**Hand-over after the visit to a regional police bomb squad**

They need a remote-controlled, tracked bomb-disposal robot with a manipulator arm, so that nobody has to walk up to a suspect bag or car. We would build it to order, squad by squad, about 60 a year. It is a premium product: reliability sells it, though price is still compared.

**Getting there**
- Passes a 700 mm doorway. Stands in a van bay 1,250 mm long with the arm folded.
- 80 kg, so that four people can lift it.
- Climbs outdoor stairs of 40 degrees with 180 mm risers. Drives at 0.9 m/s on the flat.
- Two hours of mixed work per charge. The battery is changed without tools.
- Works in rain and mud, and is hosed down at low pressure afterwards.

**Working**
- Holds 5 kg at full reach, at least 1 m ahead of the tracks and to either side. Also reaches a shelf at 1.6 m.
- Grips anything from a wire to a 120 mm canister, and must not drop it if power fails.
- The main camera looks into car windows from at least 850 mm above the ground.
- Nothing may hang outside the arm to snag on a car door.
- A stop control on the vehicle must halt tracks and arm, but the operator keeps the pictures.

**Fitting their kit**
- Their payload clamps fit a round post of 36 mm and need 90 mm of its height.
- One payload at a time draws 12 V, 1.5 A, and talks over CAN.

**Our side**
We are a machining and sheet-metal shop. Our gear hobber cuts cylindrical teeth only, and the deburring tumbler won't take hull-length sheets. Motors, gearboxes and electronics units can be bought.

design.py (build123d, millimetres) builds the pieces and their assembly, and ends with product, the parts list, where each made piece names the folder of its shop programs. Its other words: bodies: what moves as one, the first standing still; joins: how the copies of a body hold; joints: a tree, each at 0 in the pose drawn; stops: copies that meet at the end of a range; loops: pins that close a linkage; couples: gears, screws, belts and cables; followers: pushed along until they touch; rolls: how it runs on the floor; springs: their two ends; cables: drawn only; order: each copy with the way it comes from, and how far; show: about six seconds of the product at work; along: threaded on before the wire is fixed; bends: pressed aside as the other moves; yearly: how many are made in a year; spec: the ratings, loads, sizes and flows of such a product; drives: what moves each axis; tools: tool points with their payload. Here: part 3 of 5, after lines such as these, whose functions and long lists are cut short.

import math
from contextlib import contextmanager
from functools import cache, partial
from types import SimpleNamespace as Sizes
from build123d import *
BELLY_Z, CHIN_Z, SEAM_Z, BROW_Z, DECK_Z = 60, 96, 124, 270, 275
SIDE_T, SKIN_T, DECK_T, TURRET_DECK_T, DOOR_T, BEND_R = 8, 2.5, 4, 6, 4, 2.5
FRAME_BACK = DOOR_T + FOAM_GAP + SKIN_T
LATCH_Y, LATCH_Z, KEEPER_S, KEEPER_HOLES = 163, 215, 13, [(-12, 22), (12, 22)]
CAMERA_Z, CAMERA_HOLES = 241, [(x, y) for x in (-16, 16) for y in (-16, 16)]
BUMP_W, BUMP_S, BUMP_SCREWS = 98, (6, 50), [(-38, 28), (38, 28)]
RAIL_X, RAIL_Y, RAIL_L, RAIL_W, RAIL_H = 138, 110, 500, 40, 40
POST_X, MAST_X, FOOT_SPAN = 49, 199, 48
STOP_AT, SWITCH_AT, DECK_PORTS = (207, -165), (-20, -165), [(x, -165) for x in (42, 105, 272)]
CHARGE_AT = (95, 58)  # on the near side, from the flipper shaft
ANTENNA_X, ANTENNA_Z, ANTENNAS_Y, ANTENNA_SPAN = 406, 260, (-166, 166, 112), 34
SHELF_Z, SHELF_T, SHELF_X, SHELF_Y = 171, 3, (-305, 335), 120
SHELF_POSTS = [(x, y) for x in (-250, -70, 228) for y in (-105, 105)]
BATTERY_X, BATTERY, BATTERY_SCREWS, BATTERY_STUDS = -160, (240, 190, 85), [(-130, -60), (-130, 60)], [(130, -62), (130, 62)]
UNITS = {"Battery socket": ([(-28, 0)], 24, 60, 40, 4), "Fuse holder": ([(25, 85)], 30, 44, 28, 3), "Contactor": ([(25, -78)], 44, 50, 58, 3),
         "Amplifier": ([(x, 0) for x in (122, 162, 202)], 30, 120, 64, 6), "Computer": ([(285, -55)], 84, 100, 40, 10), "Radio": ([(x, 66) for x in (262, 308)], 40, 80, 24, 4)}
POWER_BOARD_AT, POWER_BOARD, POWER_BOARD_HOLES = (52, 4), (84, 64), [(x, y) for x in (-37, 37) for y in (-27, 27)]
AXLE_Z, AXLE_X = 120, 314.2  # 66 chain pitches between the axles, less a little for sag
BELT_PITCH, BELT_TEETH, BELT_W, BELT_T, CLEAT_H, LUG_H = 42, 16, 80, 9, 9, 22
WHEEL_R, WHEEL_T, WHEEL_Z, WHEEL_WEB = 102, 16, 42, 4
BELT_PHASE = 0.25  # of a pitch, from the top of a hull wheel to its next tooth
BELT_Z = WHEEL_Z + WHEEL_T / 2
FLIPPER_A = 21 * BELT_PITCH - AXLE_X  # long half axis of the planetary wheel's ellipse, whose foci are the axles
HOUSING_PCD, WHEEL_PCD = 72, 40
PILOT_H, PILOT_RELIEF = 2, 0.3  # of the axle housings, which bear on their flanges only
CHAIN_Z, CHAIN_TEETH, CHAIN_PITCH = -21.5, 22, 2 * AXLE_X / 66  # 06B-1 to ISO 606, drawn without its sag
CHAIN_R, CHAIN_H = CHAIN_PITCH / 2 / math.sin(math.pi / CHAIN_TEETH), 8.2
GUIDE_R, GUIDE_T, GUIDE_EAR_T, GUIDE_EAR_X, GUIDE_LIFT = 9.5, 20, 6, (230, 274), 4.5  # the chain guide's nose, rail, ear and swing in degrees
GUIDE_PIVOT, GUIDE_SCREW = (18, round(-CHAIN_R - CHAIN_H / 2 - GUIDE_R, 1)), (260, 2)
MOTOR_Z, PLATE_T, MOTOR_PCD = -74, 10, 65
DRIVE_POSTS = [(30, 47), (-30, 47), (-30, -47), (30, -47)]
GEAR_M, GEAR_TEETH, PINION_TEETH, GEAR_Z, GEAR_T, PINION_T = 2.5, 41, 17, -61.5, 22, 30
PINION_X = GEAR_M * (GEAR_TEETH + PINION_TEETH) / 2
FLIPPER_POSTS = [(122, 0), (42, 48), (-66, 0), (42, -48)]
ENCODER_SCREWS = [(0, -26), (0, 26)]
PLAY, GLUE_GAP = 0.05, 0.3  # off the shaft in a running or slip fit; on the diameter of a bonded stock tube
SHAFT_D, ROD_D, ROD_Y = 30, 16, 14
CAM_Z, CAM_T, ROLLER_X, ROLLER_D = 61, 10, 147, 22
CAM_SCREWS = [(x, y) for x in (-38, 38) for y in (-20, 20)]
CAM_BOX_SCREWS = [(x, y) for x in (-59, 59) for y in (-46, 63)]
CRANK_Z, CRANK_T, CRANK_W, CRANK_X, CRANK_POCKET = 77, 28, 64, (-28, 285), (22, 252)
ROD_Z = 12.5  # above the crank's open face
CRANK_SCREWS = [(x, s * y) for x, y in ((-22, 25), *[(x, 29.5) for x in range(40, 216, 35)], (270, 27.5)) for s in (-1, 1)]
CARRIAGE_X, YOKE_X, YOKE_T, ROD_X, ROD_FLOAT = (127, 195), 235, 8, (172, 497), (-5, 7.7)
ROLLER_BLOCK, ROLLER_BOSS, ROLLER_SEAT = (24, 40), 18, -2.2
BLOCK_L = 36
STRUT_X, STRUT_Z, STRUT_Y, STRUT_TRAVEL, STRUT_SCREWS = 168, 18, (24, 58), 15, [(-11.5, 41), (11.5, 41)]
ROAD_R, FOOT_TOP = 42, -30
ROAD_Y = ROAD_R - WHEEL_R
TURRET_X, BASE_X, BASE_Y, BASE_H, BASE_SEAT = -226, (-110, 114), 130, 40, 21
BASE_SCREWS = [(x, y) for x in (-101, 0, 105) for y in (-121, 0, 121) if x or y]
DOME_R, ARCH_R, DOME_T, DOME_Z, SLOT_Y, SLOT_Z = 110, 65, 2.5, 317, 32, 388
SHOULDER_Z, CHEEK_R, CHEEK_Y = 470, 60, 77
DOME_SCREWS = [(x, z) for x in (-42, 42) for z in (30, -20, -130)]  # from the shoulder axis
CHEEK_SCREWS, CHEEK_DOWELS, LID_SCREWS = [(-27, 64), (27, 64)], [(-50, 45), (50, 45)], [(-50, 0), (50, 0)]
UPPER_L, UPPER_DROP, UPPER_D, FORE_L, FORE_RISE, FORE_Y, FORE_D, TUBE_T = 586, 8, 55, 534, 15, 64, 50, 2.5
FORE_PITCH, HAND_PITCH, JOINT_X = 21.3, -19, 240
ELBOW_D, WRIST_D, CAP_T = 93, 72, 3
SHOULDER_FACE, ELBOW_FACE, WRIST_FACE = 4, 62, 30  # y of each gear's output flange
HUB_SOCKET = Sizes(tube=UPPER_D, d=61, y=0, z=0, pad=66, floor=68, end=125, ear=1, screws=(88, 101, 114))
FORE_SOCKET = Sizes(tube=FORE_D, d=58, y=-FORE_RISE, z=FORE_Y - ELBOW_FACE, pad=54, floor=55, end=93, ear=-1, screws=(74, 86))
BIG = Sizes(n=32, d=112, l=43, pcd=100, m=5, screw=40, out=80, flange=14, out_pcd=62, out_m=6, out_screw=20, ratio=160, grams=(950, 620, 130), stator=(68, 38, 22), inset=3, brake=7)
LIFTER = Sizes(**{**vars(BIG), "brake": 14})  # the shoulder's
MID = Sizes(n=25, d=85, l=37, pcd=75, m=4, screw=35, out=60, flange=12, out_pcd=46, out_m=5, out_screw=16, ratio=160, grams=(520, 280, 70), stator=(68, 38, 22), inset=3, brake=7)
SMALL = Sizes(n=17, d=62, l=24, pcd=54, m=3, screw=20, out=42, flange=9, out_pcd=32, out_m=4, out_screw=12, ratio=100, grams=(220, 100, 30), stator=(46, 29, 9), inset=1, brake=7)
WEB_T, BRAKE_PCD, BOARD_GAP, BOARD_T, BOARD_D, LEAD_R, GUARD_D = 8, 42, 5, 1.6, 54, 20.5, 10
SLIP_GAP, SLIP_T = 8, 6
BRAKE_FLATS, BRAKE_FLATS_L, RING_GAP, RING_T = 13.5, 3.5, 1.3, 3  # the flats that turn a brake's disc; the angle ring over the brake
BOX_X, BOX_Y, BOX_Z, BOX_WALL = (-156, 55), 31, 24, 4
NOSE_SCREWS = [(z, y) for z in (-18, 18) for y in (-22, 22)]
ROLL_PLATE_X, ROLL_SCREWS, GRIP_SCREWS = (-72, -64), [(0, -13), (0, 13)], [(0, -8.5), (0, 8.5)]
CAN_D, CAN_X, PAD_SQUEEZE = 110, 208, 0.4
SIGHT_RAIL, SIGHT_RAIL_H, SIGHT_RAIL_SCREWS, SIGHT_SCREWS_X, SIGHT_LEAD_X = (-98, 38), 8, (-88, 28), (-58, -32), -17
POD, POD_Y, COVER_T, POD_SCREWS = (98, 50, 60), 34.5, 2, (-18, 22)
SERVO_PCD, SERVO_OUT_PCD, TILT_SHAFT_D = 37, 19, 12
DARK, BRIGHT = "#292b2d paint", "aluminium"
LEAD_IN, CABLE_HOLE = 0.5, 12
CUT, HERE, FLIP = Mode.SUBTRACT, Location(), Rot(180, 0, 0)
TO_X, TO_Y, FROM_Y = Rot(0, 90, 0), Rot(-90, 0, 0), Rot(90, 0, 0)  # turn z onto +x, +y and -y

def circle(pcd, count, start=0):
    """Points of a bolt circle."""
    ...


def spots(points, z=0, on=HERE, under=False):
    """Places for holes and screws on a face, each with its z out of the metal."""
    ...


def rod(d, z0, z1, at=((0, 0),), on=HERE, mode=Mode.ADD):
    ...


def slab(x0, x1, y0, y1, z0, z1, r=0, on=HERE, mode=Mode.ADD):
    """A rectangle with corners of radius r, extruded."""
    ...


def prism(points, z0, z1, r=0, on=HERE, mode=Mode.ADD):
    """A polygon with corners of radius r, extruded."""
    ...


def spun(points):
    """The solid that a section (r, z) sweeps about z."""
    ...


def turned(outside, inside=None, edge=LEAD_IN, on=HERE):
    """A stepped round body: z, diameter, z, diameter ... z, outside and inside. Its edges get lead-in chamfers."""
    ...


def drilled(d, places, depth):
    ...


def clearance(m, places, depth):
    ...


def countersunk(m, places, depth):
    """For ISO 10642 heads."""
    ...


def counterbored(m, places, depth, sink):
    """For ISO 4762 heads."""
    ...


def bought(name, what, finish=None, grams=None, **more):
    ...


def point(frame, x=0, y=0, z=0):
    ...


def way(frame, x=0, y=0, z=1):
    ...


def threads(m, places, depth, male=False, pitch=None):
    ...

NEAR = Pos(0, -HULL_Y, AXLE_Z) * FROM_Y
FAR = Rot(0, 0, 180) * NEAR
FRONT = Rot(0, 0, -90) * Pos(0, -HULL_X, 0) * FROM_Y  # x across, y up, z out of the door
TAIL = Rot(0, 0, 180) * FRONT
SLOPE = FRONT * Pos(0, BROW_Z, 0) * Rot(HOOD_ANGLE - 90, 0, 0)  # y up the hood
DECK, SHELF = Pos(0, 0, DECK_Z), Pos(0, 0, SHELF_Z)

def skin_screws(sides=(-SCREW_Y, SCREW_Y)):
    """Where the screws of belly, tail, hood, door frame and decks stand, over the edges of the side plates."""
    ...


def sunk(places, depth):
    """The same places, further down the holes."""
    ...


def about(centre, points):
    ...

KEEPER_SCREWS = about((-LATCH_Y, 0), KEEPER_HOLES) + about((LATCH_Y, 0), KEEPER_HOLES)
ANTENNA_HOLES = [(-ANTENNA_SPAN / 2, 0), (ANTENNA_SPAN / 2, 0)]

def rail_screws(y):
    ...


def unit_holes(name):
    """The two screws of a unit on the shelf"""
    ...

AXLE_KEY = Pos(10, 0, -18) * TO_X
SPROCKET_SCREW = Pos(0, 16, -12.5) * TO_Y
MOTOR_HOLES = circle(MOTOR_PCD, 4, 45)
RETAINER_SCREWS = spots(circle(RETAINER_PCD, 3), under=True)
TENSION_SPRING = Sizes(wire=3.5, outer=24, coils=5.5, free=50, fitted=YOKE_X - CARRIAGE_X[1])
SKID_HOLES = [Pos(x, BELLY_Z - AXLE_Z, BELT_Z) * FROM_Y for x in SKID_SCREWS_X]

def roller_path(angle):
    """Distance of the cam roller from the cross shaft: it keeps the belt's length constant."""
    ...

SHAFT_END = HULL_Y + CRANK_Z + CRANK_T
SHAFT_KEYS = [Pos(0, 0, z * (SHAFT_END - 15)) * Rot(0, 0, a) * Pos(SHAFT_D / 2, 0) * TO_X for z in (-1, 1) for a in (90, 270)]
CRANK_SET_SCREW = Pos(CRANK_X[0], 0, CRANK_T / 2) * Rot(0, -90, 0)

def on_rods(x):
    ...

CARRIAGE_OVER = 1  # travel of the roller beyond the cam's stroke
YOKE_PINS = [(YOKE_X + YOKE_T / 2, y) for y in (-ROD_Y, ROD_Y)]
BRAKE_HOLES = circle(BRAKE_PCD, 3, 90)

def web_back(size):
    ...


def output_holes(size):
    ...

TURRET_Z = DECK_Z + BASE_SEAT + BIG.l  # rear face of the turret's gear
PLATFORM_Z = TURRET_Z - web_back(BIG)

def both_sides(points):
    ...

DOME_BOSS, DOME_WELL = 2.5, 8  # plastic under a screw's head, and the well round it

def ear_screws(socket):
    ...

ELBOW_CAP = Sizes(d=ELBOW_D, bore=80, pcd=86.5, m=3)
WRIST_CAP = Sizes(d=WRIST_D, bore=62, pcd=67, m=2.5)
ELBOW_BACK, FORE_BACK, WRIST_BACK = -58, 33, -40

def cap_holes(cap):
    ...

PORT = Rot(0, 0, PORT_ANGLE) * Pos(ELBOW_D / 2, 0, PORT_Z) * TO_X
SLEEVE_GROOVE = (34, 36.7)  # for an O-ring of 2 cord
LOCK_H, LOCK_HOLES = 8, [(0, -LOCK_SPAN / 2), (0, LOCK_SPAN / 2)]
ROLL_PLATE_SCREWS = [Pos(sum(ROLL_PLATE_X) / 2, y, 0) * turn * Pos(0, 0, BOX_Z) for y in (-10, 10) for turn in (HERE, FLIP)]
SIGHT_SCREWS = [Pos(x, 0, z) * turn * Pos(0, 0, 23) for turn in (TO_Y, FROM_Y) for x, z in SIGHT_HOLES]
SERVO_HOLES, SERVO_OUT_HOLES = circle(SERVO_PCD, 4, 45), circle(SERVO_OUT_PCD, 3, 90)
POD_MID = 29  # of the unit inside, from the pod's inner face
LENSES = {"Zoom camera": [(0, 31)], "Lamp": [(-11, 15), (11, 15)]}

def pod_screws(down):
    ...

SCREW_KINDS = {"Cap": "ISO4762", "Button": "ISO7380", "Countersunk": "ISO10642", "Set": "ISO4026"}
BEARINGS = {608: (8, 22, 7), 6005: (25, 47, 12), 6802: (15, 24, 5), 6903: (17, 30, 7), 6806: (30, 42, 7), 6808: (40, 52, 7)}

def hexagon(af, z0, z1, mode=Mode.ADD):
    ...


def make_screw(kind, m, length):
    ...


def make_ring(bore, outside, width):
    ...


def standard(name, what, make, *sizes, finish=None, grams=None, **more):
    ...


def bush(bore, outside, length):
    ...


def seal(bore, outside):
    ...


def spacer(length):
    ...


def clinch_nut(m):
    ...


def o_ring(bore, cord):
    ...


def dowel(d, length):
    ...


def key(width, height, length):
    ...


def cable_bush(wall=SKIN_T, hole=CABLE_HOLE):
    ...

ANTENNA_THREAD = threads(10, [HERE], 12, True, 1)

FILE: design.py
@bought("Short antenna", "whip antenna 300, 50 ohm, M10x1", "black plastic", 60, threads=ANTENNA_THREAD)
def make_short_antenna():
    with BuildPart() as antenna:
        add(spun([(0, -12), (5, -12), (5, 0), (8, 0), (7, 80), (4.5, 95), (4, 130), (2.2, 140), (2, 284), (3.2, 286), (3.2, 298), (0, 300)]))
    return antenna.part


@bought("Satellite antenna", "GNSS patch antenna 18 x 18", "white plastic", 10)
def make_satellite_antenna():
    with BuildPart() as patch:
        slab(-9, 9, -9, 9, 0, 6, 1)
    return patch.part


@bought("Battery", "lithium pack 36 V 27 Ah with protection board, thermistor and fused charge port, 60 A", "#22407a plastic", 6500)
def make_battery():
    x, y = BATTERY[0] / 2, BATTERY[1] / 2
    with BuildPart() as pack:
        slab(-x, x, -y, y, 0, BATTERY[2], 8)
        slab(-x - 18, 0, -72, 72, 0, 4, 5)
        slab(x - 1, x + 10, -20, 20, 12, 28, 1)  # blind-mating plug
        clearance(4, spots(BATTERY_SCREWS, 4), 4)
        for u, v in BATTERY_STUDS:  # forks that slide under the studs' washers
            slab(x - 4, u + 8, v - 10, v + 10, 0, 4.8, 2)
            slab(u - 3, u + 9, v - 3, v + 3, 0, 4.8, mode=CUT)
    return pack.part


SOCKET_DEPTH = 5


def socket_row(name):
    _, _, width, _, count = UNITS[name]
    return [width * ((k + 0.5) / count - 0.5) for k in range(count)]


@cache
def make_unit(name):
    """A housed unit with two ears and a row of keyed sockets on top"""
    _, length, width, height, _ = UNITS[name]
    with BuildPart() as unit:
        slab(-length / 2, length / 2, -width / 2 - 10, width / 2 + 10, 0, 2, 2)
        slab(-length / 2, length / 2, -width / 2, width / 2, 0, height, 2)
        for y in socket_row(name):
            slab(-6, 6, y - 4, y + 4, height - SOCKET_DEPTH, height, mode=CUT)
        if name == "Battery socket":
            slab(-length / 2, 10 - length / 2, -20, 20, 12, 28, mode=CUT)
        clearance(3, spots(unit_holes(name), 2), 2)
    return unit.part


for unit_name, unit_what, unit_finish, unit_grams in (
        ("Battery socket", "blind-mating power socket 60 V 80 A", "black plastic", 80), ("Fuse holder", "fuse holder with two fuses 58 V, 50 A and 7.5 A", "black plastic", 50),
        ("Contactor", "DC contactor 60 V 100 A, coil 12 V 3 W", "black plastic", 230), ("Amplifier", "brushless servo amplifier 36 V 20 A, 40 A peak, CAN, brake output", DARK, 260),
        ("Computer", "fanless computer with CAN, tilt sensor, GNSS and four video inputs, 12 V 20 W", DARK, 380), ("Radio", "data and video radio 12 V 10 W", BRIGHT, 130)):
    standard(unit_name, unit_what, make_unit, unit_name, finish=unit_finish, grams=unit_grams)

TRACK_MOTOR = "brushless servo motor 36 V 400 W with planetary gearhead 32:1, brake and encoder"
FLIPPER_MOTOR = "brushless servo motor 36 V 150 W with planetary gearhead 400:1, brake and encoder; output on taper roller bearings for 5 kN radial"
MOTOR_L, MOTOR_SHAFT = 230, GEAR_Z - 1 - MOTOR_Z


@cache
def make_gearmotor():
    with BuildPart() as case:
        turned((-MOTOR_L, 64, -185, 76, -90, 80, 0, 50 - PLAY, 3), (-MOTOR_L, 0, -20, 25.2, 3), 1)
        drilled(6, spots(MOTOR_HOLES), 13)
    return case.part


@cache
def make_gearmotor_shaft():
    with BuildPart() as shaft:
        turned((-19.8, 25, MOTOR_SHAFT, 20 - PLAY / 2, 40))
        slab(6.5, 12.5, -3, 3, 14, 38, 0.5)
        drilled(8, spots([(0, 0)], 40), 19)
    return shaft.part


for motor_name, motor_what in (("Track", TRACK_MOTOR), ("Flipper", FLIPPER_MOTOR)):
    standard(f"{motor_name} motor", motor_what, make_gearmotor, finish="#33373a paint", grams=3400, threads=threads(6, spots(MOTOR_HOLES), 13))
    standard(f"{motor_name} motor shaft", motor_what, make_gearmotor_shaft, finish="steel", grams=200, threads=threads(8, spots([(0, 0)], 40), 19))

FLIPPER_ENCODER = "absolute hollow-shaft encoder 30 mm, 14 bit"
ENCODER_SET_SCREW = Pos(20, 0, 14) * TO_X


@bought("Flipper encoder hub", FLIPPER_ENCODER, "steel", 70, threads=threads(4, [ENCODER_SET_SCREW], 5))
def make_flipper_encoder_hub():
    with BuildPart() as hub:
        turned((0, 40, 18), (0, SHAFT_D, 18))
        drilled(4, [ENCODER_SET_SCREW], 6)
    return hub.part


@bought("Flipper encoder", FLIPPER_ENCODER, "black plastic", 50)
def make_flipper_encoder():
    with BuildPart() as case:
        turned((0, 60, 10), (0, 40.2, 10))
        clearance(3, spots(ENCODER_SCREWS, 10), 10)
    return case.part


ROLLER = "cam follower KR22, sealed needle roller on an M10 x 1 stud"
standard("Cam roller", ROLLER, make_ring, 12.1, ROLLER_D, 11.9, finish="steel", grams=20)


@bought("Cam roller stud", ROLLER, "steel", 25, threads=threads(10, spots([(0, 0)], 23), 12, True, 1))
def make_cam_roller_stud():
    with BuildPart() as stud:
        turned((-13.2, 17.5, -12.6, 12, -0.6, 17.5, 0, 10, 23), edge=0.3)
        hexagon(5, -13.2, -9, CUT)
    return stud.part


def stations(x0, x1, pitch, teeth, r, shift=0.0):
    """Places along a loop round two wheels, each with its y outward."""
    runs = [Pos(x0 + (k + shift) * pitch, r) for k in range(round((x1 - x0) / pitch))] + [Pos(x1 - (k + shift) * pitch, -r) * Rot(0, 0, 180) for k in range(round((x1 - x0) / pitch))]
    return runs + [Pos(x, 0) * Rot(0, 0, start - 360 * (k + shift) / teeth) * Pos(0, r) for x, start in ((x1, 0), (x0, 180)) for k in range(teeth // 2)]


def loop(x0, x1, inner, outer, z0, z1):
    with BuildSketch(Plane(Pos((x0 + x1) / 2, 0, z0)), mode=Mode.PRIVATE) as band:
        SlotCenterToCenter(x1 - x0, 2 * outer)
        SlotCenterToCenter(x1 - x0, 2 * inner, mode=CUT)
    extrude(band.sketch, z1 - z0)


@bought("Chain", "roller chain 06B-1, 154 links", "blackened steel", 600, material="steel C45")
def make_chain():
    with BuildPart() as chain:
        for z in (-4.6, 2.9):
            loop(-AXLE_X, AXLE_X, CHAIN_R - CHAIN_H / 2, CHAIN_R + CHAIN_H / 2, z, z + 1.7)
        rod(6.35, -2.9, 2.9, [point(p)[:2] for p in stations(-AXLE_X, AXLE_X, CHAIN_PITCH, CHAIN_TEETH, CHAIN_R)])
    return chain.part


@bought("Track", "corded rubber track belt 80 x 42 x 58", "black rubber", 3300, material="rubber NR")
def make_track():
    """Cleats outside, two rows of guide lugs inside, and a window for each wheel tooth."""
    def along(shift):
        return stations(-AXLE_X, FLIPPER_A, BELT_PITCH, BELT_TEETH, WHEEL_R, shift)
    with BuildPart(mode=Mode.PRIVATE) as link:
        prism([(-5, BELT_T - 2), (5, BELT_T - 2), (2.5, BELT_T + CLEAT_H), (-2.5, BELT_T + CLEAT_H)], -BELT_W / 2, BELT_W / 2)
        for z in (WHEEL_T / 2 + 1.5, -WHEEL_T / 2 - 15.5):
            prism([(-13, 2), (-11, 7 - LUG_H), (-5, -LUG_H), (5, -LUG_H), (11, 7 - LUG_H), (13, 2)], z, z + 14)
    window = Solid.make_box(21, 2 * BELT_T, WHEEL_T + 2, Plane(origin=(-10.5, -3, -WHEEL_T / 2 - 1)))
    with BuildPart() as belt:
        loop(-AXLE_X, FLIPPER_A, WHEEL_R, WHEEL_R + BELT_T, -BELT_W / 2, BELT_W / 2)
        add([solid.moved(p) for p in along(BELT_PHASE + 0.5) for solid in link.solids()])
        add([window.moved(p) for p in along(BELT_PHASE)], mode=CUT)
    return belt.part


SIZES = {size.n: size for size in (BIG, MID, SMALL)}


@cache
def make_gear_case(n):
    """Circular spline and outer race of the crossed-roller bearing"""
    s = SIZES[n]
    with BuildPart() as case:
        turned((0, s.d - 0.02, s.l - 2), (0, s.out - 5.8, 11, s.out + 0.1, s.l - 2))
        counterbored(s.m, spots(circle(s.pcd, 6), s.l - 2), s.l - 2, s.l - 2 - s.screw + 2 * s.m)
    return case.part

@cache
def make_gear_output(n):
    """Flexspline cup on the output flange"""
    s = SIZES[n]
    with BuildPart() as output:
        turned((1, s.out - 6, s.l - s.flange, s.out - 0.02, s.l), (1, s.out - 7.6, s.l - s.flange, GUARD_D + 0.04, s.l), 0.3)
        drilled(s.out_m, spots(output_holes(s), s.l), s.flange)
    return output.part


@cache
def make_wave_generator(n):
    with BuildPart() as wave:
        turned((1, SIZES[n].out - 7.8, 9, 30, 13), (1, 23, 11, 13, 13), 0.3)
    return wave.part


for gear in SIZES.values():
    gear_what = f"sealed flat strain wave reducer size {gear.n}, {gear.ratio}:1, hollow, with crossed-roller bearing"
    standard(f"Gear case {gear.n}", gear_what, make_gear_case, gear.n, finish="steel", grams=gear.grams[0])
    standard(f"Flexspline {gear.n}", gear_what, make_gear_output, gear.n, finish="steel", grams=gear.grams[1], threads=threads(gear.out_m, spots(output_holes(gear), gear.l), gear.flange))
    standard(f"Wave generator {gear.n}", gear_what, make_wave_generator, gear.n, finish="steel", grams=gear.grams[2])
for gear, torque, weights in ((BIG, "1.2 Nm, 0.6 Nm/A", (290, 70)), (SMALL, "0.25 Nm, 0.3 Nm/A", (55, 20))):
    motor_what = f"frameless brushless motor {gear.stator[0]} x {gear.stator[2]} with Hall sensors, 36 V, {torque}"
    standard(f"Stator {gear.stator[0]}", motor_what, make_ring, gear.stator[1], gear.stator[0], gear.stator[2], finish="copper", grams=weights[0])
    standard(f"Rotor {gear.stator[0]}", motor_what, make_ring, 20, gear.stator[1] - 1, gear.stator[2] - 2 * gear.inset, finish="steel", grams=weights[1])


@cache
def make_brake(length):
    with BuildPart() as brake:
        turned((0, 50, length), (0, 16, length - 3, 34, length), 0.3)
        clearance(3, spots(BRAKE_HOLES, length), length)
        drilled(4.5, spots([(0, -LEAD_R)], length), length)
    return brake.part


@cache
def make_brake_disc():
    with BuildPart() as disc:
        rod(33.6, 0, 2.8)
        with BuildSketch():
            Circle(15.05 / 2)
            Rectangle(BRAKE_FLATS + PLAY, 16, mode=Mode.INTERSECT)
        extrude(amount=2.8, mode=CUT)
        chamfer(disc.faces().sort_by(Axis.Z)[0].inner_wires()[0].edges(), LEAD_IN)
    return disc.part


for gear, rating, weight in ((BIG, "4 W, 1 Nm", 70), (LIFTER, "6 W, 1.6 Nm", 160)):
    brake_what = f"power-off brake 50 x {gear.brake}, 36 V {rating}, hub 15 with two flats"
    standard(f"Brake {gear.brake}", brake_what, make_brake, gear.brake, finish="blackened steel", grams=weight)
    standard(f"Brake disc {gear.brake}", brake_what, make_brake_disc, finish="steel", grams=12)

TURRET_RING, ROLL_RING = "pancake slip ring 50 x 6, 2 x 10 A and 6 signal ways, push-on hub", "through-bore slip ring 34 x 12, 4 x 2 A, push-on hub"
standard("Turret slip ring hub", TURRET_RING, make_ring, GUARD_D - 0.06, 30, SLIP_T, finish="brass", grams=12, material="PA6")
standard("Roll slip ring hub", ROLL_RING, make_ring, 11.94, 22, 9, finish="brass", grams=8, material="PA6")


@bought("Turret slip ring", TURRET_RING, "black plastic", 20)
def make_turret_slip_ring():
    with BuildPart() as ring:
        turned((0, 50, SLIP_T), (0, 30.2, SLIP_T), 0.3)
        clearance(3, spots(BRAKE_HOLES, SLIP_T), SLIP_T)
    return ring.part


@bought("Roll slip ring", ROLL_RING, "black plastic", 15)
def make_roll_slip_ring():
    with BuildPart() as ring:
        turned((0, 34, 12), (0, 22.2, 12), 0.3)
        countersunk(3, spots(ROLL_SCREWS, 12), 12)
    return ring.part


@cache
def make_small_motor(d, length, pilot, screws):
    with BuildPart() as case:
        turned((-length, d - 2, -length / 2, d, 0, pilot - PLAY, 2), (-length, 0, -8, 6.1, 2), 0.3)
        drilled(3, spots(screws), 7)
    return case.part


@cache
def make_flatted_shaft(d, length):
    with BuildPart() as shaft:
        turned((-7.9, 6, 2, d - 0.02, length), edge=0.2)
        slab(d / 2 - 0.5, d, -d, d, 4, length, mode=CUT)
    return shaft.part


ROLL_MOTOR = "planetary servo gearmotor 32 mm, 36 V 25 W, 246:1, with power-off brake 0.05 Nm, encoder and CAN driver"
GRIP_MOTOR = "planetary servo gearmotor 24 mm, 36 V 12 W, 410:1, with power-off brake 0.02 Nm, encoder and CAN driver"
standard("Roll motor", ROLL_MOTOR, make_small_motor, 32, 72, 16, tuple(ROLL_SCREWS), finish="steel", grams=260, threads=threads(3, spots(ROLL_SCREWS), 7))
standard("Roll motor shaft", ROLL_MOTOR, make_flatted_shaft, 6, 30, finish="steel", grams=10)
standard("Grip motor", GRIP_MOTOR, make_small_motor, 24, 82, 8, tuple(GRIP_SCREWS), finish="steel", grams=150, threads=threads(3, spots(GRIP_SCREWS), 7))
standard("Grip motor shaft", GRIP_MOTOR, make_flatted_shaft, 5, 20, finish="steel", grams=5)


@bought("Grip camera", "sealed colour camera 70 x 46 x 46 with LED, 36 V 3 W", "#34373a paint", 150, threads=threads(3, SIGHT_SCREWS, 6))
def make_grip_camera():
    with BuildPart() as camera:
        slab(-23, 23, -23, 23, -35, 35, 3, on=TO_X)
        rod(26, 35, 38, on=TO_X)
        rod(20, 32, 38, on=TO_X, mode=CUT)
        drilled(4, spots(circle(48, 4, 45), 35, on=TO_X), 1.5)
        drilled(3, SIGHT_SCREWS, 6)
    return camera.part


SERVO = "hollow-shaft servo actuator 44 x 36 with strain wave gear and encoder, 12 V 15 W, 2 Nm"


@bought("Head servo", SERVO, DARK, 140, threads=threads(3, spots(SERVO_HOLES), 8))
def make_head_servo():
    with BuildPart() as case:
        turned((-36, 44, 0), (-36, 16.2, -4, 28.2, 0))
        drilled(3, spots(SERVO_HOLES), 8)
    return case.part


@bought("Head servo output", SERVO, "steel", 35, threads=threads(3, spots(SERVO_OUT_HOLES, 8), 10))
def make_head_servo_output():
    with BuildPart() as output:
        turned((-36, 16, -3.9, 28, 8), (-36, TILT_SHAFT_D + 0.04, 8), 0.3)
        drilled(3, spots(SERVO_OUT_HOLES, 8), 10)
    return output.part


@cache
def make_pod_unit(name, down):
    with BuildPart() as unit:
        slab(-28, 32, *sorted((-19 * down, (POD[2] / 2 - 4) * down)), POD_MID - 19, POD_MID + 19, 1)
        for at, d in LENSES[name]:
            rod(d - 1, 32, POD[0] / 2 - 0.5, [(-POD_MID, at)], on=TO_X)
            rod(d - 5, POD[0] / 2 - 3, POD[0] / 2, [(-POD_MID, at)], on=TO_X, mode=CUT)
        drilled(3, sunk(pod_screws(down), 4), 8)
    return unit.part


standard("Zoom camera", "zoom block camera 10x, 12 V 4 W", make_pod_unit, "Zoom camera", 1, finish="black plastic", grams=140, threads=threads(3, sunk(pod_screws(1), 4), 8))
standard("Lamp", "twin LED lamp module 12 V 6 W", make_pod_unit, "Lamp", -1, finish="black plastic", grams=90, threads=threads(3, sunk(pod_screws(-1), 4), 8))


@cache
def make_hand_screw(d, neck):
    with BuildPart() as knob:
        turned((0, 6, 12, 12, 12 + neck, d, 24 + neck), edge=1)
    return knob.part


standard("Head knob", "knurled knob 30 with M6 stud", make_hand_screw, 30, 10, finish="#55575a plastic", grams=18, threads=threads(6, [Pos(0, 0, 12)], 12, True))
standard("Head lock screw", "thumb screw 16 with M6 stud", make_hand_screw, 16, 4, finish="steel", grams=14, threads=threads(6, [Pos(0, 0, 12)], 12, True))


@bought("Gas can", "empty gas can", "#3a3a9c paint", 250, prop=True, material="steel DC01")
def make_gas_can():
    r = CAN_D / 2
    with BuildPart() as can:
        add(spun([(0, -210), (r - 4, -219), (r, -219), (r, 80), (r - 7, 80), (r - 12, 96), (32, 108), (36, 110), (36, 120), (21, 123), (19, 152), (0, 155)]))
    return can.part


# ======== Where each copy stands, on which body, and the order of assembly

PLACES, BODIES, JOINS, ORDER = {}, {"hull": []}, [], []
BENCH = [ORDER]  # the lists of steps that are open
OUT, IN = (0, 0, 1), (0, 0, -1)


def copy(piece, body, at):
    PLACES.setdefault(piece, []).append(at)
    BODIES.setdefault(body, []).append(name := f"{piece}-{len(PLACES[piece])}")
    return name


def step(names, at, come=OUT, travel=80, path=None, **how):
    """come and path are ways in the frame at."""
    if path:
        how["path"] = [[round(v * math.hypot(*move), 3) for v in way(at, *move)] for move in path]
    elif BENCH[-1] and "in_place" not in how:
        how.update({"from": way(at, *come), "travel": travel})
    BENCH[-1].append({"put": names, **how})


def put(piece, body, at, come=OUT, travel=80, **how):
    """One copy. A join's name with a copy or a list of them, such as press="Hub-1", joins it to those."""
    name = copy(piece, body, at)
    for kind in ("press", "glue", "clamp", "snap"):
        others = how.pop(kind, [])
        JOINS.extend([name, other, kind] for other in ([others] if isinstance(others, str) else others))
    step([name], at, come, travel, **how)
    return name


def put_all(piece, body, places, come=OUT, travel=80):
    """Copies that don't touch each other; those that come the same way go in at once."""
    names, ways = [copy(piece, body, at) for at in places], {}
    for name, at in zip(names, places):
        ways.setdefault(tuple(way(at, *come)), (at, []))[1].append(name)
    for at, some in ways.values():
        step(some, at, come, travel)
    return names


def put_unit(parts, come=OUT, travel=80, **how):
    """The fixed and the moving parts of one bought unit."""
    names = [copy(*part) for part in parts]
    step(names, parts[0][2], come, travel, **how)
    return names


def screws(kind, m, length, body, places):
    piece = standard(f"{kind} screw M{m}x{length}", f"{SCREW_KINDS[kind]} M{m}x{length}", make_screw, kind, m, length, finish="blackened steel" if kind != "Button" else None)
    return put_all(piece, body, places, travel=length + 6)


def bearing(number, at, fixed, turning, housing=None, come=OUT, travel=60):
    bore, outside, width = BEARINGS[number]
    race, what = round(bore + 0.32 * (outside - bore), 1), f"BEARING {number}" if number not in (6806, 6808) else f"sealed ball bearing {number}, {bore}x{outside}x{width}"
    outer, inner = put_unit([(standard(f"Bearing {number} outer", what, make_ring, race + 0.5, outside, width, finish="steel"), fixed, at),
                             (standard(f"Bearing {number} inner", what, make_ring, bore, race, width, finish="steel"), turning, at)], come, travel)
    JOINS.append([outer, housing, "press"])
    return inner


@contextmanager
def group(name, at, come=OUT, travel=150, **how):
    """What is built aside and then put in as one."""
    BENCH.append([])
    yield
    steps = BENCH.pop()
    BENCH[-1].append({"group": name, "steps": steps})
    first = len(BENCH[-1]) == 1
    step(["@" + name], at, come, travel, **how)
    if first:
        BENCH[-1][-1] = {"put": ["@" + name]}


JOINTS, COUPLES, DRIVES, STOPS, SPRINGS, FOLLOWERS, LOOPS, BENDS = ([] for _ in range(8))


def joint(name, on, at, axis, kind="hinge", moves=None, **more):
    JOINTS.append({"name": name, "type": kind, "on": on, "moves": moves or name, "at": point(at), "axis": axis, **more})


def up(z):
    return Pos(0, 0, z)


def clinch(m, sheet, places):
    """Self-clinching nuts, pressed in from behind the sheet."""
    for place in places:
        put(clinch_nut(m), "hull", place, travel=15, press=sheet)


ACROSS = [0, 1, 0]
SIDES = {"near": NEAR, "far": FAR}
FLIPPERS = {"near": NEAR, "far": FAR * Rot(0, 0, 180)}  # x along the crank

# Fixed seams, decks, covers, feet and units on the skin are bedded in sealant, and every screw is set with a locking and sealing compound;
# pressed pins, keys and spigots get retaining compound as well. Only the join that holds is listed

# ---- Hull
put("Belly", "hull", HERE)
put("Near side plate", "hull", NEAR, (0, 1, 0), 120)
put("Far side plate", "hull", FAR, (0, 1, 0), 120)
SKIN = skin_screws()
screws("Button", 4, 12, "hull", SKIN.belly + SKIN.chin + SKIN.heel)
put("Charge socket", "hull", NEAR * Pos(*CHARGE_AT))
put("Panel nut", "hull", NEAR * Pos(*CHARGE_AT, -SIDE_T) * FLIP)
for frame in SIDES.values():
    put("Chain guide", "hull", frame, IN)
    nose, ear = spots([GUIDE_PIVOT, GUIDE_SCREW], -SIDE_T, frame, under=True)
    put("Guide sleeve", "hull", nose, travel=30)
    for at, length in ((nose * up(GUIDE_T), 30), (ear * up(GUIDE_EAR_T), 16)):
        put("Heavy washer M6", "hull", at, travel=30)
        screws("Cap", 6, length, "hull", [at * up(3)])


def gearmotor(kind, plate, posts, at, motor_x, body):
    """The start of a motor's group: plate, posts and gearmotor."""
    name = put(plate, "hull", at * up(MOTOR_Z))
    put_all("Motor post", "hull", spots(posts, MOTOR_Z + PLATE_T, at))
    screws("Countersunk", 6, 20, "hull", spots(posts, MOTOR_Z, at, under=True))
    face = at * Pos(motor_x, 0, MOTOR_Z)
    motor = put_unit([(f"{kind} motor", "hull", face), (f"{kind} motor shaft", body, face)], IN)
    screws("Countersunk", 6, 20, "hull", spots(MOTOR_HOLES, PLATE_T, face))
    return name, motor


def axle(at, body):
    with group(body + " axle", at):
        housing = put("Axle housing", "hull", at)
        put(seal(30, 42), "hull", at * up(26), IN, press=housing)
        shaft = put("Axle", body, at, press=bearing(6005, at * up(14), "hull", body, housing, IN))  # the anvil backs the inner ring
        put("Bearing spacer", "hull", at * up(10), IN)
        JOINS.append([bearing(6005, at * up(-PILOT_H), "hull", body, housing, IN), shaft, "press"])  # by a sleeve on both rings, with the axle's flange on the anvil
        put(key(6, 6, 22), body, at * AXLE_KEY * up(-3.5), press=shaft)
    screws("Cap", 5, 16, "hull", spots(circle(HOUSING_PCD, 6), 8, at))


# Each side has its motor at +x of its own frame: at the rear on the near side, at the front on the far side.
DRIVEN, IDLE = {"near": "near rear wheel", "far": "far front wheel"}, {"near": "near front wheel", "far": "far rear wheel"}
SPROCKETS, WHEELS = {}, {}
for side, frame in SIDES.items():
    axle(frame * Pos(-AXLE_X, 0), IDLE[side])
    SPROCKETS[IDLE[side]] = put("Sprocket", IDLE[side], frame * Pos(-AXLE_X, 0), IN)
    screws("Set", 6, 6, IDLE[side], [frame * Pos(-AXLE_X, 0) * SPROCKET_SCREW])
for side, frame in SIDES.items():
    at, body = frame * Pos(AXLE_X, 0), DRIVEN[side]
    with group(side + " track motor", at, path=[(0, 0, -8), (0, 260, 0)]):
        _, motor = gearmotor("Track", "Drive plate", DRIVE_POSTS, at, 0, body)
        SPROCKETS[body] = put("Sprocket", body, at)
    screws("Countersunk", 6, 20, "hull", spots(DRIVE_POSTS, 0, at))
    axle(at, body)
    screws("Set", 6, 6, body, [at * SPROCKET_SCREW])
    DRIVES.append({"joint": body, "by": motor, "rated": 36, "peak": 90, "speed": 540, "brake": True})

# ---- Flipper drive
with group("flipper motor", NEAR, path=[(0, 0, -GUIDE_T - 2), (0, 260, 0)]):
    plate, motor = gearmotor("Flipper", "Flipper plate", FLIPPER_POSTS, NEAR, PINION_X, "flipper pinion")
    put(bush(30, 34, 12), "hull", NEAR * up(MOTOR_Z), press=plate)
    encoder_hub = NEAR * up(MOTOR_Z - 0.5) * FLIP * Rot(0, 0, -45)
    put_unit([("Flipper encoder", "hull", NEAR * up(MOTOR_Z) * FLIP), ("Flipper encoder hub", "flippers", encoder_hub)], travel=260)
    screws("Cap", 3, 16, "hull", spots(ENCODER_SCREWS, MOTOR_Z - 10, NEAR, under=True))
    pinion = put("Flipper pinion", "flipper pinion", NEAR * Pos(PINION_X, 0, GEAR_Z - 1))
    put("Heavy washer M8", "flipper pinion", NEAR * Pos(PINION_X, 0, GEAR_Z + PINION_T - 1))
    screws("Button", 8, 16, "flipper pinion", [NEAR * Pos(PINION_X, 0, GEAR_Z + PINION_T + 3)])
    big_gear = put("Flipper gear", "flippers", NEAR * up(GEAR_Z))
    bushing = put("Keyless bushing", "flippers", NEAR * up(GEAR_Z), press=big_gear)  # slides in loose, and grips gear and shaft when its own screws are tightened
screws("Countersunk", 6, 20, "hull", spots(FLIPPER_POSTS, 0, NEAR))
joint("flippers", "hull", up(AXLE_Z), [0, -1, 0])
joint("flipper pinion", "hull", Pos(PINION_X, 0, AXLE_Z), [0, -1, 0])
COUPLES.append({"follows": "flipper pinion", "drive": "flippers", "ratio": -GEAR_TEETH / PINION_TEETH, "between": [pinion, big_gear]})
DRIVES.append({"joint": "flippers", "by": motor, "rated": 200, "peak": 230, "speed": 15, "brake": True})  # the current limit spares the pinion's bearing

CAMS = {}
for side, frame in SIDES.items():
    with group(side + " cam box", frame):
        cam_box = put("Cam box", "hull", frame)
        put(bush(30, 36, 60), "hull", frame * up(-SIDE_T), IN, press=cam_box)
        put(seal(30, 40), "hull", frame * up(CAM_Z), press=cam_box)
        put("Skid", "hull", frame, (0, -1, 0))
        screws("Cap", 5, 25, "hull", [frame * p for p in sunk(SKID_HOLES, -16)])
    screws("Cap", 6, 40, "hull", spots(CAM_BOX_SCREWS, 32, frame))
    CAMS[side] = put("Cam", "hull", frame * up(CAM_Z))
    screws("Countersunk", 6, 20, "hull", spots(CAM_SCREWS, CAM_Z + CAM_T, frame))
CROSS = up(AXLE_Z) * FROM_Y
cross_shaft = put("Cross shaft", "flippers", CROSS, IN, 2 * SHAFT_END + 10, press=bushing)
screws("Set", 4, 5, "flippers", [encoder_hub * ENCODER_SET_SCREW])
for frame in SIDES.values():
    put("Thrust washer", "hull", frame * up(CAM_Z + CAM_T + 0.1))
for place in SHAFT_KEYS:
    put(key(8, 7, 25), "flippers", CROSS * place * up(-4), travel=20, press=cross_shaft)

# ---- Wheels, struts, cranks and belts
for side, frame in SIDES.items():
    chain = put("Chain", "hull", frame * up(CHAIN_Z), in_place="threaded")
    COUPLES.append({"follows": IDLE[side], "drive": DRIVEN[side], "between": [SPROCKETS[IDLE[side]], SPROCKETS[DRIVEN[side]]], "belt": chain})
    riders = {}
    for x in (-STRUT_X, STRUT_X):
        at = frame * Pos(x, 0)
        end = f"{side} {'front' if point(at)[0] < 0 else 'rear'}"
        strut, roller, pillar = end + " strut", end + " road wheel", at * up(STRUT_Z) * TO_Y
        with group(strut, at):
            foot = put("Strut foot", strut, at)
            plunger = put("Strut plunger", strut, pillar, press=foot)
            spring = put("Strut spring", "hull", pillar * up(FOOT_TOP), travel=110)
            with group(strut + " bracket", pillar):
                bracket = put("Strut bracket", "hull", at)
                put(bush(12, 14, 30), "hull", pillar * up(STRUT_Y[0] + 2), press=bracket)
            washer = put("Wide washer M6", strut, pillar * up(STRUT_Y[1]))
            screws("Button", 6, 10, strut, [pillar * up(STRUT_Y[1] + 1.6)])
            hub = at * Pos(0, ROAD_Y, WHEEL_Z)
            with group(roller, hub):
                riders[roller] = put("Road wheel", roller, hub)
                for z in (7, 0):
                    bearing(608, hub * up(z), roller, strut, riders[roller], IN)
            screws("Cap", 8, 35, strut, [hub * up(14)])
        screws("Cap", 5, 40, "hull", spots(STRUT_SCREWS, 32, at))
        joint(strut, "hull", pillar, [0, 0, 1], "slide", range=[0, STRUT_TRAVEL])
        joint(roller, strut, hub, ACROSS)
        STOPS += [{"joint": strut, "at": 0, "between": [washer, bracket]}, {"joint": strut, "at": STRUT_TRAVEL, "between": [plunger, bracket]}]
        SPRINGS.append({"copy": spring, "from": [strut, point(pillar, z=FOOT_TOP)], "to": ["hull", point(pillar, z=STRUT_Y[0])]})
    for x, body in ((AXLE_X, DRIVEN[side]), (-AXLE_X, IDLE[side])):
        at = frame * Pos(x, 0, WHEEL_Z)
        WHEELS[body] = put("Front wheel" if "front" in body else "Rear wheel", body, at)
        screws("Cap", 5, 20, body, spots(circle(WHEEL_PCD, 6), WHEEL_T - 3, at))
        joint(body, "hull", at, ACROSS)

    at, slider, rods, planet, roller = FLIPPERS[side] * up(CRANK_Z), side + " carriage", side + " rods", side + " planet wheel", side + " cam roller"
    hub = FLIPPERS[side] * Pos(FLIPPER_A, 0)
    with group(side + " crank", at):
        crank = put("Crank", "flippers", at)
        for place in on_rods(CRANK_X[1] - 31):
            put(bush(16, 18, 30), "flippers", at * place, press=crank)
        carriage = put("Carriage", slider, at, IN)
        roller_seat = put("Roller block", slider, at, IN)
        yoke = put("Yoke", rods, at, IN)
        for place in on_rods(CARRIAGE_X[1]):
            SPRINGS.append({"copy": put("Tension spring", slider, at * place, (1, 0, 0)), "from": [slider, point(at * place)], "to": [rods, point(at * place, z=TENSION_SPRING.fitted)]})
        tubes = put_all("Slide rod", rods, [at * place for place in on_rods(ROD_X[0])], travel=130)
        for place in spots(YOKE_PINS, ROD_Z - 10, at):
            put(dowel(3, 20), rods, place, IN, 40, press=yoke)
        for place, slide_rod in zip(on_rods(ROD_X[1]), tubes):
            put("Rod end", rods, at * place, press=slide_rod)
        put("Wheel block", rods, at * Pos(FLIPPER_A, 0), (1, 0, 0))
        put_all("Nut M10", rods, [at * place for place in on_rods(FLIPPER_A + BLOCK_L / 2)], travel=30)
        crank_cover = put("Crank cover", "flippers", at, IN)
        screws("Button", 2.5, 8, "flippers", spots(CRANK_SCREWS, -SKIN_T, at, under=True))
        _, ring = put_unit([("Cam roller stud", slider, at * Pos(ROLLER_X, 0, ROLLER_SEAT)), ("Cam roller", roller, at * Pos(ROLLER_X, 0, ROLLER_SEAT - 12.55))], IN)
        with group(planet, hub, IN):
            riders[planet] = put("Planet wheel", planet, hub * up(WHEEL_Z))
            rings = [bearing(6903, hub * up(WHEEL_Z + z), planet, rods, riders[planet], IN) for z in (7, 0)]
            put("Wheel sleeve", rods, hub, press=rings)
            retainers = [hub * up(WHEEL_Z) * p for p in RETAINER_SCREWS]
            put_all("Wide washer M3", planet, retainers, travel=10)
            screws("Button", 3, 6, planet, sunk(retainers, -0.8))
        put("Washer M10", rods, hub * up(WHEEL_Z - 2), IN)
        screws("Cap", 10, 55, rods, [hub * up(WHEEL_Z - 2) * FLIP])
    screws("Set", 6, 12, "flippers", [at * CRANK_SET_SCREW * up(-1)])
    stroke = [roller_path(90) - ROLLER_X - CARRIAGE_OVER, CARRIAGE_OVER]
    joint(slider, "flippers", at * Pos(ROLLER_X, 0, ROD_Z), [1, 0, 0], "slide", range=stroke)
    joint(rods, slider, at * Pos(ROD_X[0], 0, ROD_Z), [1, 0, 0], "slide", range=list(ROD_FLOAT))
    joint(roller, slider, at * Pos(ROLLER_X, 0, -9), ACROSS)
    joint(planet, rods, hub * up(BELT_Z), ACROSS)
    FOLLOWERS.append({"joint": slider, "between": [ring, CAMS[side]], "toward": -1})  # the belt's tension keeps the roller on the cam
    STOPS += [{"joint": slider, "at": end, "between": [roller_seat, crank_cover]} for end in stroke]
    STOPS += [{"joint": rods, "at": ROD_FLOAT[0], "between": [tubes[0], carriage]}, {"joint": rods, "at": ROD_FLOAT[1], "between": [yoke, crank]}]
    track = put("Track", "hull", FLIPPERS[side] * up(BELT_Z), in_place="wound")
    for name, wheel in riders.items():
        nearest = f"{side} {'front' if 'front' in name else 'rear'} wheel"
        COUPLES.append({"follows": name, "drive": nearest, "between": [wheel, WHEELS[nearest]], "belt": track})
    BENDS.append([track, riders[planet]])

# ---- Electronics, tail and hood
put_all("Shelf post", "hull", spots(SHELF_POSTS, BELLY_Z + SKIN_T), travel=230)
screws("Button", 5, 12, "hull", spots(SHELF_POSTS, BELLY_Z, under=True))
with group("shelf", SHELF):
    shelf = put("Shelf", "hull", SHELF)
    clinch(4, shelf, spots(about((BATTERY_X, 0), BATTERY_SCREWS), -SHELF_T, SHELF, under=True))
    studs = spots(about((BATTERY_X, 0), BATTERY_STUDS), on=SHELF)
    put_all(spacer(5), "hull", studs)
    put_all("Wide washer M3", "hull", sunk(studs, -5))
    screws("Cap", 3, 10, "hull", sunk(studs, -5.8))
    for unit_name, (centres, *_) in UNITS.items():
        put_all(unit_name, "hull", spots(centres, on=SHELF))
        screws("Cap", 3, 6, "hull", spots([p for centre in centres for p in about(centre, unit_holes(unit_name))], 2, SHELF))
    at = SHELF * Pos(*POWER_BOARD_AT)
    put_all(spacer(BOARD_GAP), "hull", spots(POWER_BOARD_HOLES, on=at))
    put("Power board", "hull", at * up(BOARD_GAP))
    screws("Cap", 3, 12, "hull", spots(POWER_BOARD_HOLES, BOARD_GAP + BOARD_T, at))
screws("Button", 5, 12, "hull", spots(SHELF_POSTS, on=SHELF))


def hull_camera(face):
    put("Hull camera", "hull", face * Pos(0, CAMERA_Z))
    screws("Button", 3, 8, "hull", spots(about((0, CAMERA_Z), CAMERA_HOLES), 4, face))


with group("tail", TAIL):
    tail = put("Tail plate", "hull", TAIL)
    clinch(3, tail, spots(about((0, CAMERA_Z), CAMERA_HOLES), -SKIN_T, TAIL, under=True))
    hull_camera(TAIL)
    for y, kind in zip(ANTENNAS_Y, ("Long", "Long", "Short")):
        at = TAIL * Pos(y, ANTENNA_Z)
        put(cable_bush(), "hull", at * Pos(0, -6, -SKIN_T) * FLIP, travel=20, press=tail)
        put("Antenna bracket", "hull", at)
        screws("Button", 4, 12, "hull", spots(about((0, -6), ANTENNA_HOLES), -SKIN_T, at, under=True))
screws("Button", 4, 12, "hull", SKIN.tail)
put("Door frame", "hull", FRONT * up(SKIN_T - FRAME_BACK), (0, 1, 0), 170)
screws("Button", 3, 10, "hull", SKIN.frame)
with group("hood", HERE):
    hood = put("Hood", "hull", HERE)
    clinch(3, hood, spots(KEEPER_SCREWS, -SKIN_T, SLOPE, under=True))
    put_all("Latch keeper", "hull", spots([(-LATCH_Y, 0), (LATCH_Y, 0)], on=SLOPE))
    screws("Button", 3, 6, "hull", spots(KEEPER_SCREWS, 2, SLOPE))
    put("Satellite antenna", "hull", SLOPE * Pos(0, sum(BUMP_S) / 2), glue=hood)
    put("Hood bump", "hull", SLOPE)
    put_all("Tapping screw", "hull", spots(BUMP_SCREWS, -SKIN_T, SLOPE, under=True), travel=12)
screws("Button", 4, 12, "hull", SKIN.hood)


# ---- Turret and arm
def joint_drive(name, size, at, out_at, housing, fixed, moving, shaft, guard, slip_ring=False):
    """Fills a housing with bearing, motor, gear, brake, angle ring and board. at and out_at: the gear's frame on its case and on its output."""
    rotor, web, d = name + " rotor", web_back(size), size.stator[0]
    back = at * up(web) * Rot(0, 180, 0)  # z out of the web's back
    ring = bearing(6802, at * up(web + 2), fixed, rotor, housing)
    stator = put(f"Stator {d}", fixed, at * up(web + WEB_T), glue=housing)
    with group(name + " gear", at):
        _, output, wave = put_unit([(f"Gear case {size.n}", fixed, at), (f"Flexspline {size.n}", moving, out_at), (f"Wave generator {size.n}", rotor, at)])
        spindle = put(shaft, rotor, at, IN, press=[wave, ring])
        magnets = put(f"Rotor {d}", rotor, at * up(web + WEB_T + size.inset), IN, glue=spindle)
        liner = put(guard, moving, out_at * up(size.l - 1) * FLIP, IN, 120, glue=output)
    screws("Cap", size.m, size.screw, fixed, spots(circle(size.pcd, 6), size.screw - 2 * size.m, at))
    _, disc = put_unit([(f"Brake {size.brake}", fixed, back), (f"Brake disc {size.brake}", rotor, back * up(size.brake - 2.9))])
    JOINS.append([disc, spindle, "glue"])  # against sliding only: the flats carry the torque
    put("Output angle ring", moving, back * up(size.brake + RING_GAP), glue=liner)
    put_all(spacer(BOARD_GAP), fixed, spots(BRAKE_HOLES, size.brake, back))
    put("Joint board", fixed, back * up(size.brake + BOARD_GAP))
    top = size.brake + BOARD_GAP + BOARD_T
    if slip_ring:
        put_all(spacer(SLIP_GAP), fixed, spots(BRAKE_HOLES, top, back))
        _, hub = put_unit([("Turret slip ring", fixed, back * up(top + SLIP_GAP)), ("Turret slip ring hub", moving, back * up(top + SLIP_GAP))])
        JOINS.append([hub, liner, "press"])  # by hand, on the rubber rings in its bore, so that the board can be changed
        top += SLIP_GAP + SLIP_T
    screws("Cap", 3, 5 * round((top + 6) / 5), fixed, spots(BRAKE_HOLES, top, back))
    joint(rotor, fixed, at, way(at))
    return Sizes(name=name, at=at, back=back, size=size, motor=[stator, magnets], gear=[wave, output])


def driven(drive, on, moves, axis, rated, peak, speed, **more):
    """The joint that a drive turns. With the case on the parent link, the flexspline turns against the rotor."""
    joint(drive.name, on, drive.at, axis, moves=moves, **more)
    sense = round(Vector(axis).dot(Vector(way(drive.at)))) * (1 if drive.motor[0] in BODIES[on] else -1)
    COUPLES.append({"follows": drive.name + " rotor", "drive": drive.name, "ratio": -sense * drive.size.ratio, "between": drive.gear, "unit": True})
    DRIVES.append({"joint": drive.name, "by": drive.motor, "rated": rated, "peak": peak, "speed": speed, "brake": True})


def close(size, piece, body, at):
    with group(f"{body} {piece.lower()} {len(PLACES.get(piece, []))}", at, travel=40):
        put(piece, body, at)
        put(o_ring(size.bore - 2.5, 1.5), body, at * up(-2.15), IN, 20)
    screws("Button", size.m, 8, body, spots(cap_holes(size), CAP_T, at))


ARM = Pos(TURRET_X, 0, SHOULDER_Z) * Rot(0, 0, 180)
ELBOW = ARM * Pos(UPPER_L, 0, -UPPER_DROP)
FOREARM = ELBOW * Rot(0, -FORE_PITCH, 0)
WRIST = FOREARM * Pos(FORE_L, 0, FORE_RISE)
HAND = WRIST * Rot(0, FORE_PITCH - HAND_PITCH, 0)
TURRET_GEAR = Pos(TURRET_X, 0, TURRET_Z) * FLIP
SHOULDER_GEAR = ARM * TO_Y * up(SHOULDER_FACE - BIG.l)
ELBOW_GEAR = ELBOW * TO_Y * up(ELBOW_FACE - MID.l) * Rot(0, 0, 180)
WRIST_GEAR = WRIST * FROM_Y * up(-WRIST_FACE - SMALL.l) * Rot(0, 0, 180)
PLATFORM, BASE = Pos(TURRET_X, 0, PLATFORM_Z), Pos(TURRET_X, 0, DECK_Z)

with group("deck", DECK, travel=120):
    deck = put("Deck", "hull", DECK)
    put(cable_bush(DECK_T), "hull", DECK * Pos(MAST_X, RAIL_Y, -DECK_T) * FLIP, travel=20, press=deck)
    put("Stop button", "hull", DECK * Pos(*STOP_AT))
    put("Main switch", "hull", DECK * Pos(*SWITCH_AT))
    put_all("Payload socket", "hull", spots(DECK_PORTS, on=DECK))
    put_all("Panel nut", "hull", spots(DECK_PORTS + [STOP_AT, SWITCH_AT], -DECK_T, DECK, under=True), travel=40)
    put("Rail", "hull", DECK * Pos(RAIL_X, -RAIL_Y))
    with group("mast rail", DECK):
        rail = put("Rail", "hull", DECK * Pos(RAIL_X, RAIL_Y))
        put(cable_bush(8), "hull", DECK * Pos(MAST_X, RAIL_Y, RAIL_H - 8) * FLIP, travel=45, press=rail)
    screws("Cap", 5, 16, "hull", spots(rail_screws(-RAIL_Y) + rail_screws(RAIL_Y), -DECK_T, DECK, under=True))
screws("Button", 4, 12, "hull", SKIN.deck)
with group("turret deck", DECK, travel=120):
    put("Turret deck", "hull", DECK)
    with group("turret", BASE):
        turret_body = put("Turret body", "turret", TURRET_GEAR)
        TURRET_DRIVE = joint_drive("turret", BIG, TURRET_GEAR, TURRET_GEAR, turret_body, "turret", "hull", "Rotor shaft", "Turret guard tube", True)
        put("Turret lid", "turret", PLATFORM)
        screws("Cap", 4, 16, "turret", spots(LID_SCREWS, 8, PLATFORM))
        for pin, at in zip((dowel(5, 14), "Diamond pin"), CHEEK_DOWELS):  # the round pin places a cheek, the diamond pin only keeps it from turning
            for place in spots(both_sides([at]), -7, PLATFORM):
                put(pin, "turret", place, travel=40, press=turret_body)
        with group("shoulder", PLATFORM):
            drive_cheek = put("Drive cheek", "turret", SHOULDER_GEAR)
            SHOULDER_DRIVE = joint_drive("shoulder", LIFTER, SHOULDER_GEAR, SHOULDER_GEAR, drive_cheek, "turret", "upper arm", "Shoulder rotor shaft", "Shoulder guard tube")
            shoulder_hub = put("Shoulder hub", "upper arm", ARM * TO_Y)
            put(cable_bush(4), "upper arm", ARM * TO_Y * up(SHOULDER_FACE + 4), press=shoulder_hub)
            screws("Cap", BIG.out_m, BIG.out_screw, "upper arm", spots(output_holes(BIG), SHOULDER_FACE + WEB_T, ARM * TO_Y))
            with group("idle cheek", ARM * TO_Y):
                idle_cheek = put("Idle cheek", "turret", ARM * TO_Y)
                JOINS.append([bearing(6808, ARM * TO_Y * up(SLOT_Y), "turret", "upper arm", idle_cheek, IN), shoulder_hub, "press"])
        screws("Cap", 6, 20, "turret", spots(both_sides(CHEEK_SCREWS), -10, PLATFORM, under=True))
        turret_base = put("Turret base", "hull", BASE, IN)
        put(cable_bush(WEB_T), "hull", BASE * up(BASE_SEAT - WEB_T) * FLIP, press=turret_base)
        screws("Cap", BIG.out_m, BIG.out_screw, "hull", spots(output_holes(BIG), BASE_SEAT - WEB_T, BASE, under=True))
    screws("Cap", 6, 16, "hull", spots(BASE_SCREWS, -TURRET_DECK_T, BASE, under=True))

screws("Button", 4, 12, "hull", SKIN.turret)
for at in (ARM, ARM * Rot(0, 0, 180)):
    put("Dome half", "turret", at, (0, 1, 0), 130)
    screws("Cap", 4, 10, "turret", spots([(x, -z) for x, z in DOME_SCREWS], CHEEK_Y + DOME_BOSS, at * TO_Y))

upper_tube = put("Upper arm tube", "upper arm", ARM * TO_X * up(HUB_SOCKET.floor), clamp=shoulder_hub)
screws("Cap", 4, 16, "upper arm", [ARM * TO_Y * p for p in sunk(ear_screws(HUB_SOCKET), 1)])
with group("elbow", ARM, (1, 0, 0)):
    elbow_housing = put("Elbow housing", "upper arm", ELBOW_GEAR)
    ELBOW_DRIVE = joint_drive("elbow", MID, ELBOW_GEAR, FOREARM * TO_Y * up(ELBOW_FACE - MID.l), elbow_housing, "upper arm", "forearm", "Rotor shaft", "Elbow guard tube")
    FORE_HOUSING = FOREARM * TO_Y * up(ELBOW_FACE)
    fore_housing = put("Forearm housing", "forearm", FORE_HOUSING)
    put(cable_bush(WEB_T), "forearm", FORE_HOUSING * up(WEB_T), press=fore_housing)
    screws("Cap", MID.out_m, MID.out_screw, "forearm", spots(output_holes(MID), WEB_T, FORE_HOUSING))
    put("Tool socket", "forearm", FORE_HOUSING * PORT, travel=30)
JOINS.append([upper_tube, elbow_housing, "glue"])
FORE_AXIS = FOREARM * Pos(0, FORE_Y, FORE_RISE) * TO_X  # z along the tube, x downward
fore_tube = put("Forearm tube", "forearm", FORE_AXIS * up(FORE_SOCKET.floor), clamp=fore_housing)
screws("Cap", 4, 16, "forearm", [FORE_HOUSING * p for p in sunk(ear_screws(FORE_SOCKET), 1)])
put("Tube sleeve", "forearm", FORE_AXIS * up(JOINT_X), glue=fore_tube)
put(o_ring(41.5, 2), "forearm", FORE_AXIS * up(JOINT_X + sum(SLEEVE_GROOVE) / 2), travel=20)
with group("wrist", FORE_AXIS):
    wrist_housing = put("Wrist housing", "forearm", WRIST_GEAR)
    WRIST_DRIVE = joint_drive("wrist", SMALL, WRIST_GEAR, HAND * FROM_Y * up(-WRIST_FACE - SMALL.l), wrist_housing, "forearm", "hand", "Wrist rotor shaft", "Wrist guard tube")
    put("Extension tube", "forearm", FORE_AXIS * up(JOINT_X), IN, glue=wrist_housing)
for angle in (-90, 90):
    at = FORE_AXIS * up(JOINT_X) * Rot(0, 0, angle)
    put("Tube lock", "forearm", at, (0, 1, 0), 30)
    screws("Cap", 4, 16, "forearm", spots(LOCK_HOLES, FORE_D / 2 + LOCK_H, at * TO_Y))
close(ELBOW_CAP, "Elbow cap", "upper arm", ELBOW_GEAR * up(ELBOW_BACK) * FLIP)
close(ELBOW_CAP, "Elbow cap", "forearm", FORE_HOUSING * up(FORE_BACK))
close(WRIST_CAP, "Wrist cap", "forearm", WRIST_GEAR * up(WRIST_BACK) * FLIP)
# Ranges are each joint's own; the computer keeps the arm out of the hull, the mast and the antennas.
driven(TURRET_DRIVE, "hull", "turret", [0, 0, 1], 130, 165, 16.5)
driven(SHOULDER_DRIVE, "turret", "upper arm", ACROSS, 130, 165, 14, range=[-15, 195])
driven(ELBOW_DRIVE, "upper arm", "forearm", ACROSS, 70, 120, 16.5, range=[-150 - FORE_PITCH, 150 - FORE_PITCH])
driven(WRIST_DRIVE, "forearm", "hand", ACROSS, 16, 37, 30, range=[FORE_PITCH - HAND_PITCH - 120, FORE_PITCH - HAND_PITCH + 120])

# ---- Hand and gripper
ROLL, WORM = HAND * TO_X, HAND * Location(Plane.YZ)
hand_box = put("Hand box", "hand", HAND, (0, -1, 0))
put(cable_bush(6), "hand", HAND * FROM_Y * up(6 - WRIST_FACE), press=hand_box)
put(cable_bush(BOX_WALL), "hand", HAND * Pos(SIGHT_LEAD_X, 0, BOX_Z - BOX_WALL) * FLIP, travel=12, press=hand_box)
screws("Cap", SMALL.out_m, SMALL.out_screw, "hand", spots(output_holes(SMALL), WRIST_FACE - 6, HAND * TO_Y, under=True))
with group("roll motor", HAND, (0, -1, 0)):
    put("Roll plate", "hand", ROLL)
    roll_motor = put_unit([("Roll motor", "hand", ROLL * up(ROLL_PLATE_X[0])), ("Roll motor shaft", "gripper", ROLL * up(ROLL_PLATE_X[0]) * Rot(0, 0, -90))], IN)
    _, slip_hub = put_unit([("Roll slip ring", "hand", ROLL * up(ROLL_PLATE_X[1])), ("Roll slip ring hub", "gripper", ROLL * up(ROLL_PLATE_X[1] + 1))])
    screws("Countersunk", 3, 25, "hand", spots(ROLL_SCREWS, ROLL_PLATE_X[1] + 12, ROLL))
screws("Countersunk", 3, 10, "hand", [HAND * p for p in ROLL_PLATE_SCREWS])
rings = [bearing(6806, ROLL * up(BOX_X[1] - z), "hand", "gripper", hand_box) for z in (14, 7)]
put("Nose plate", "hand", ROLL * up(BOX_X[1]))
screws("Countersunk", 3, 8, "hand", spots(NOSE_SCREWS, BOX_X[1] + SKIN_T, ROLL))
PADS, WORM_WHEELS = [], {}
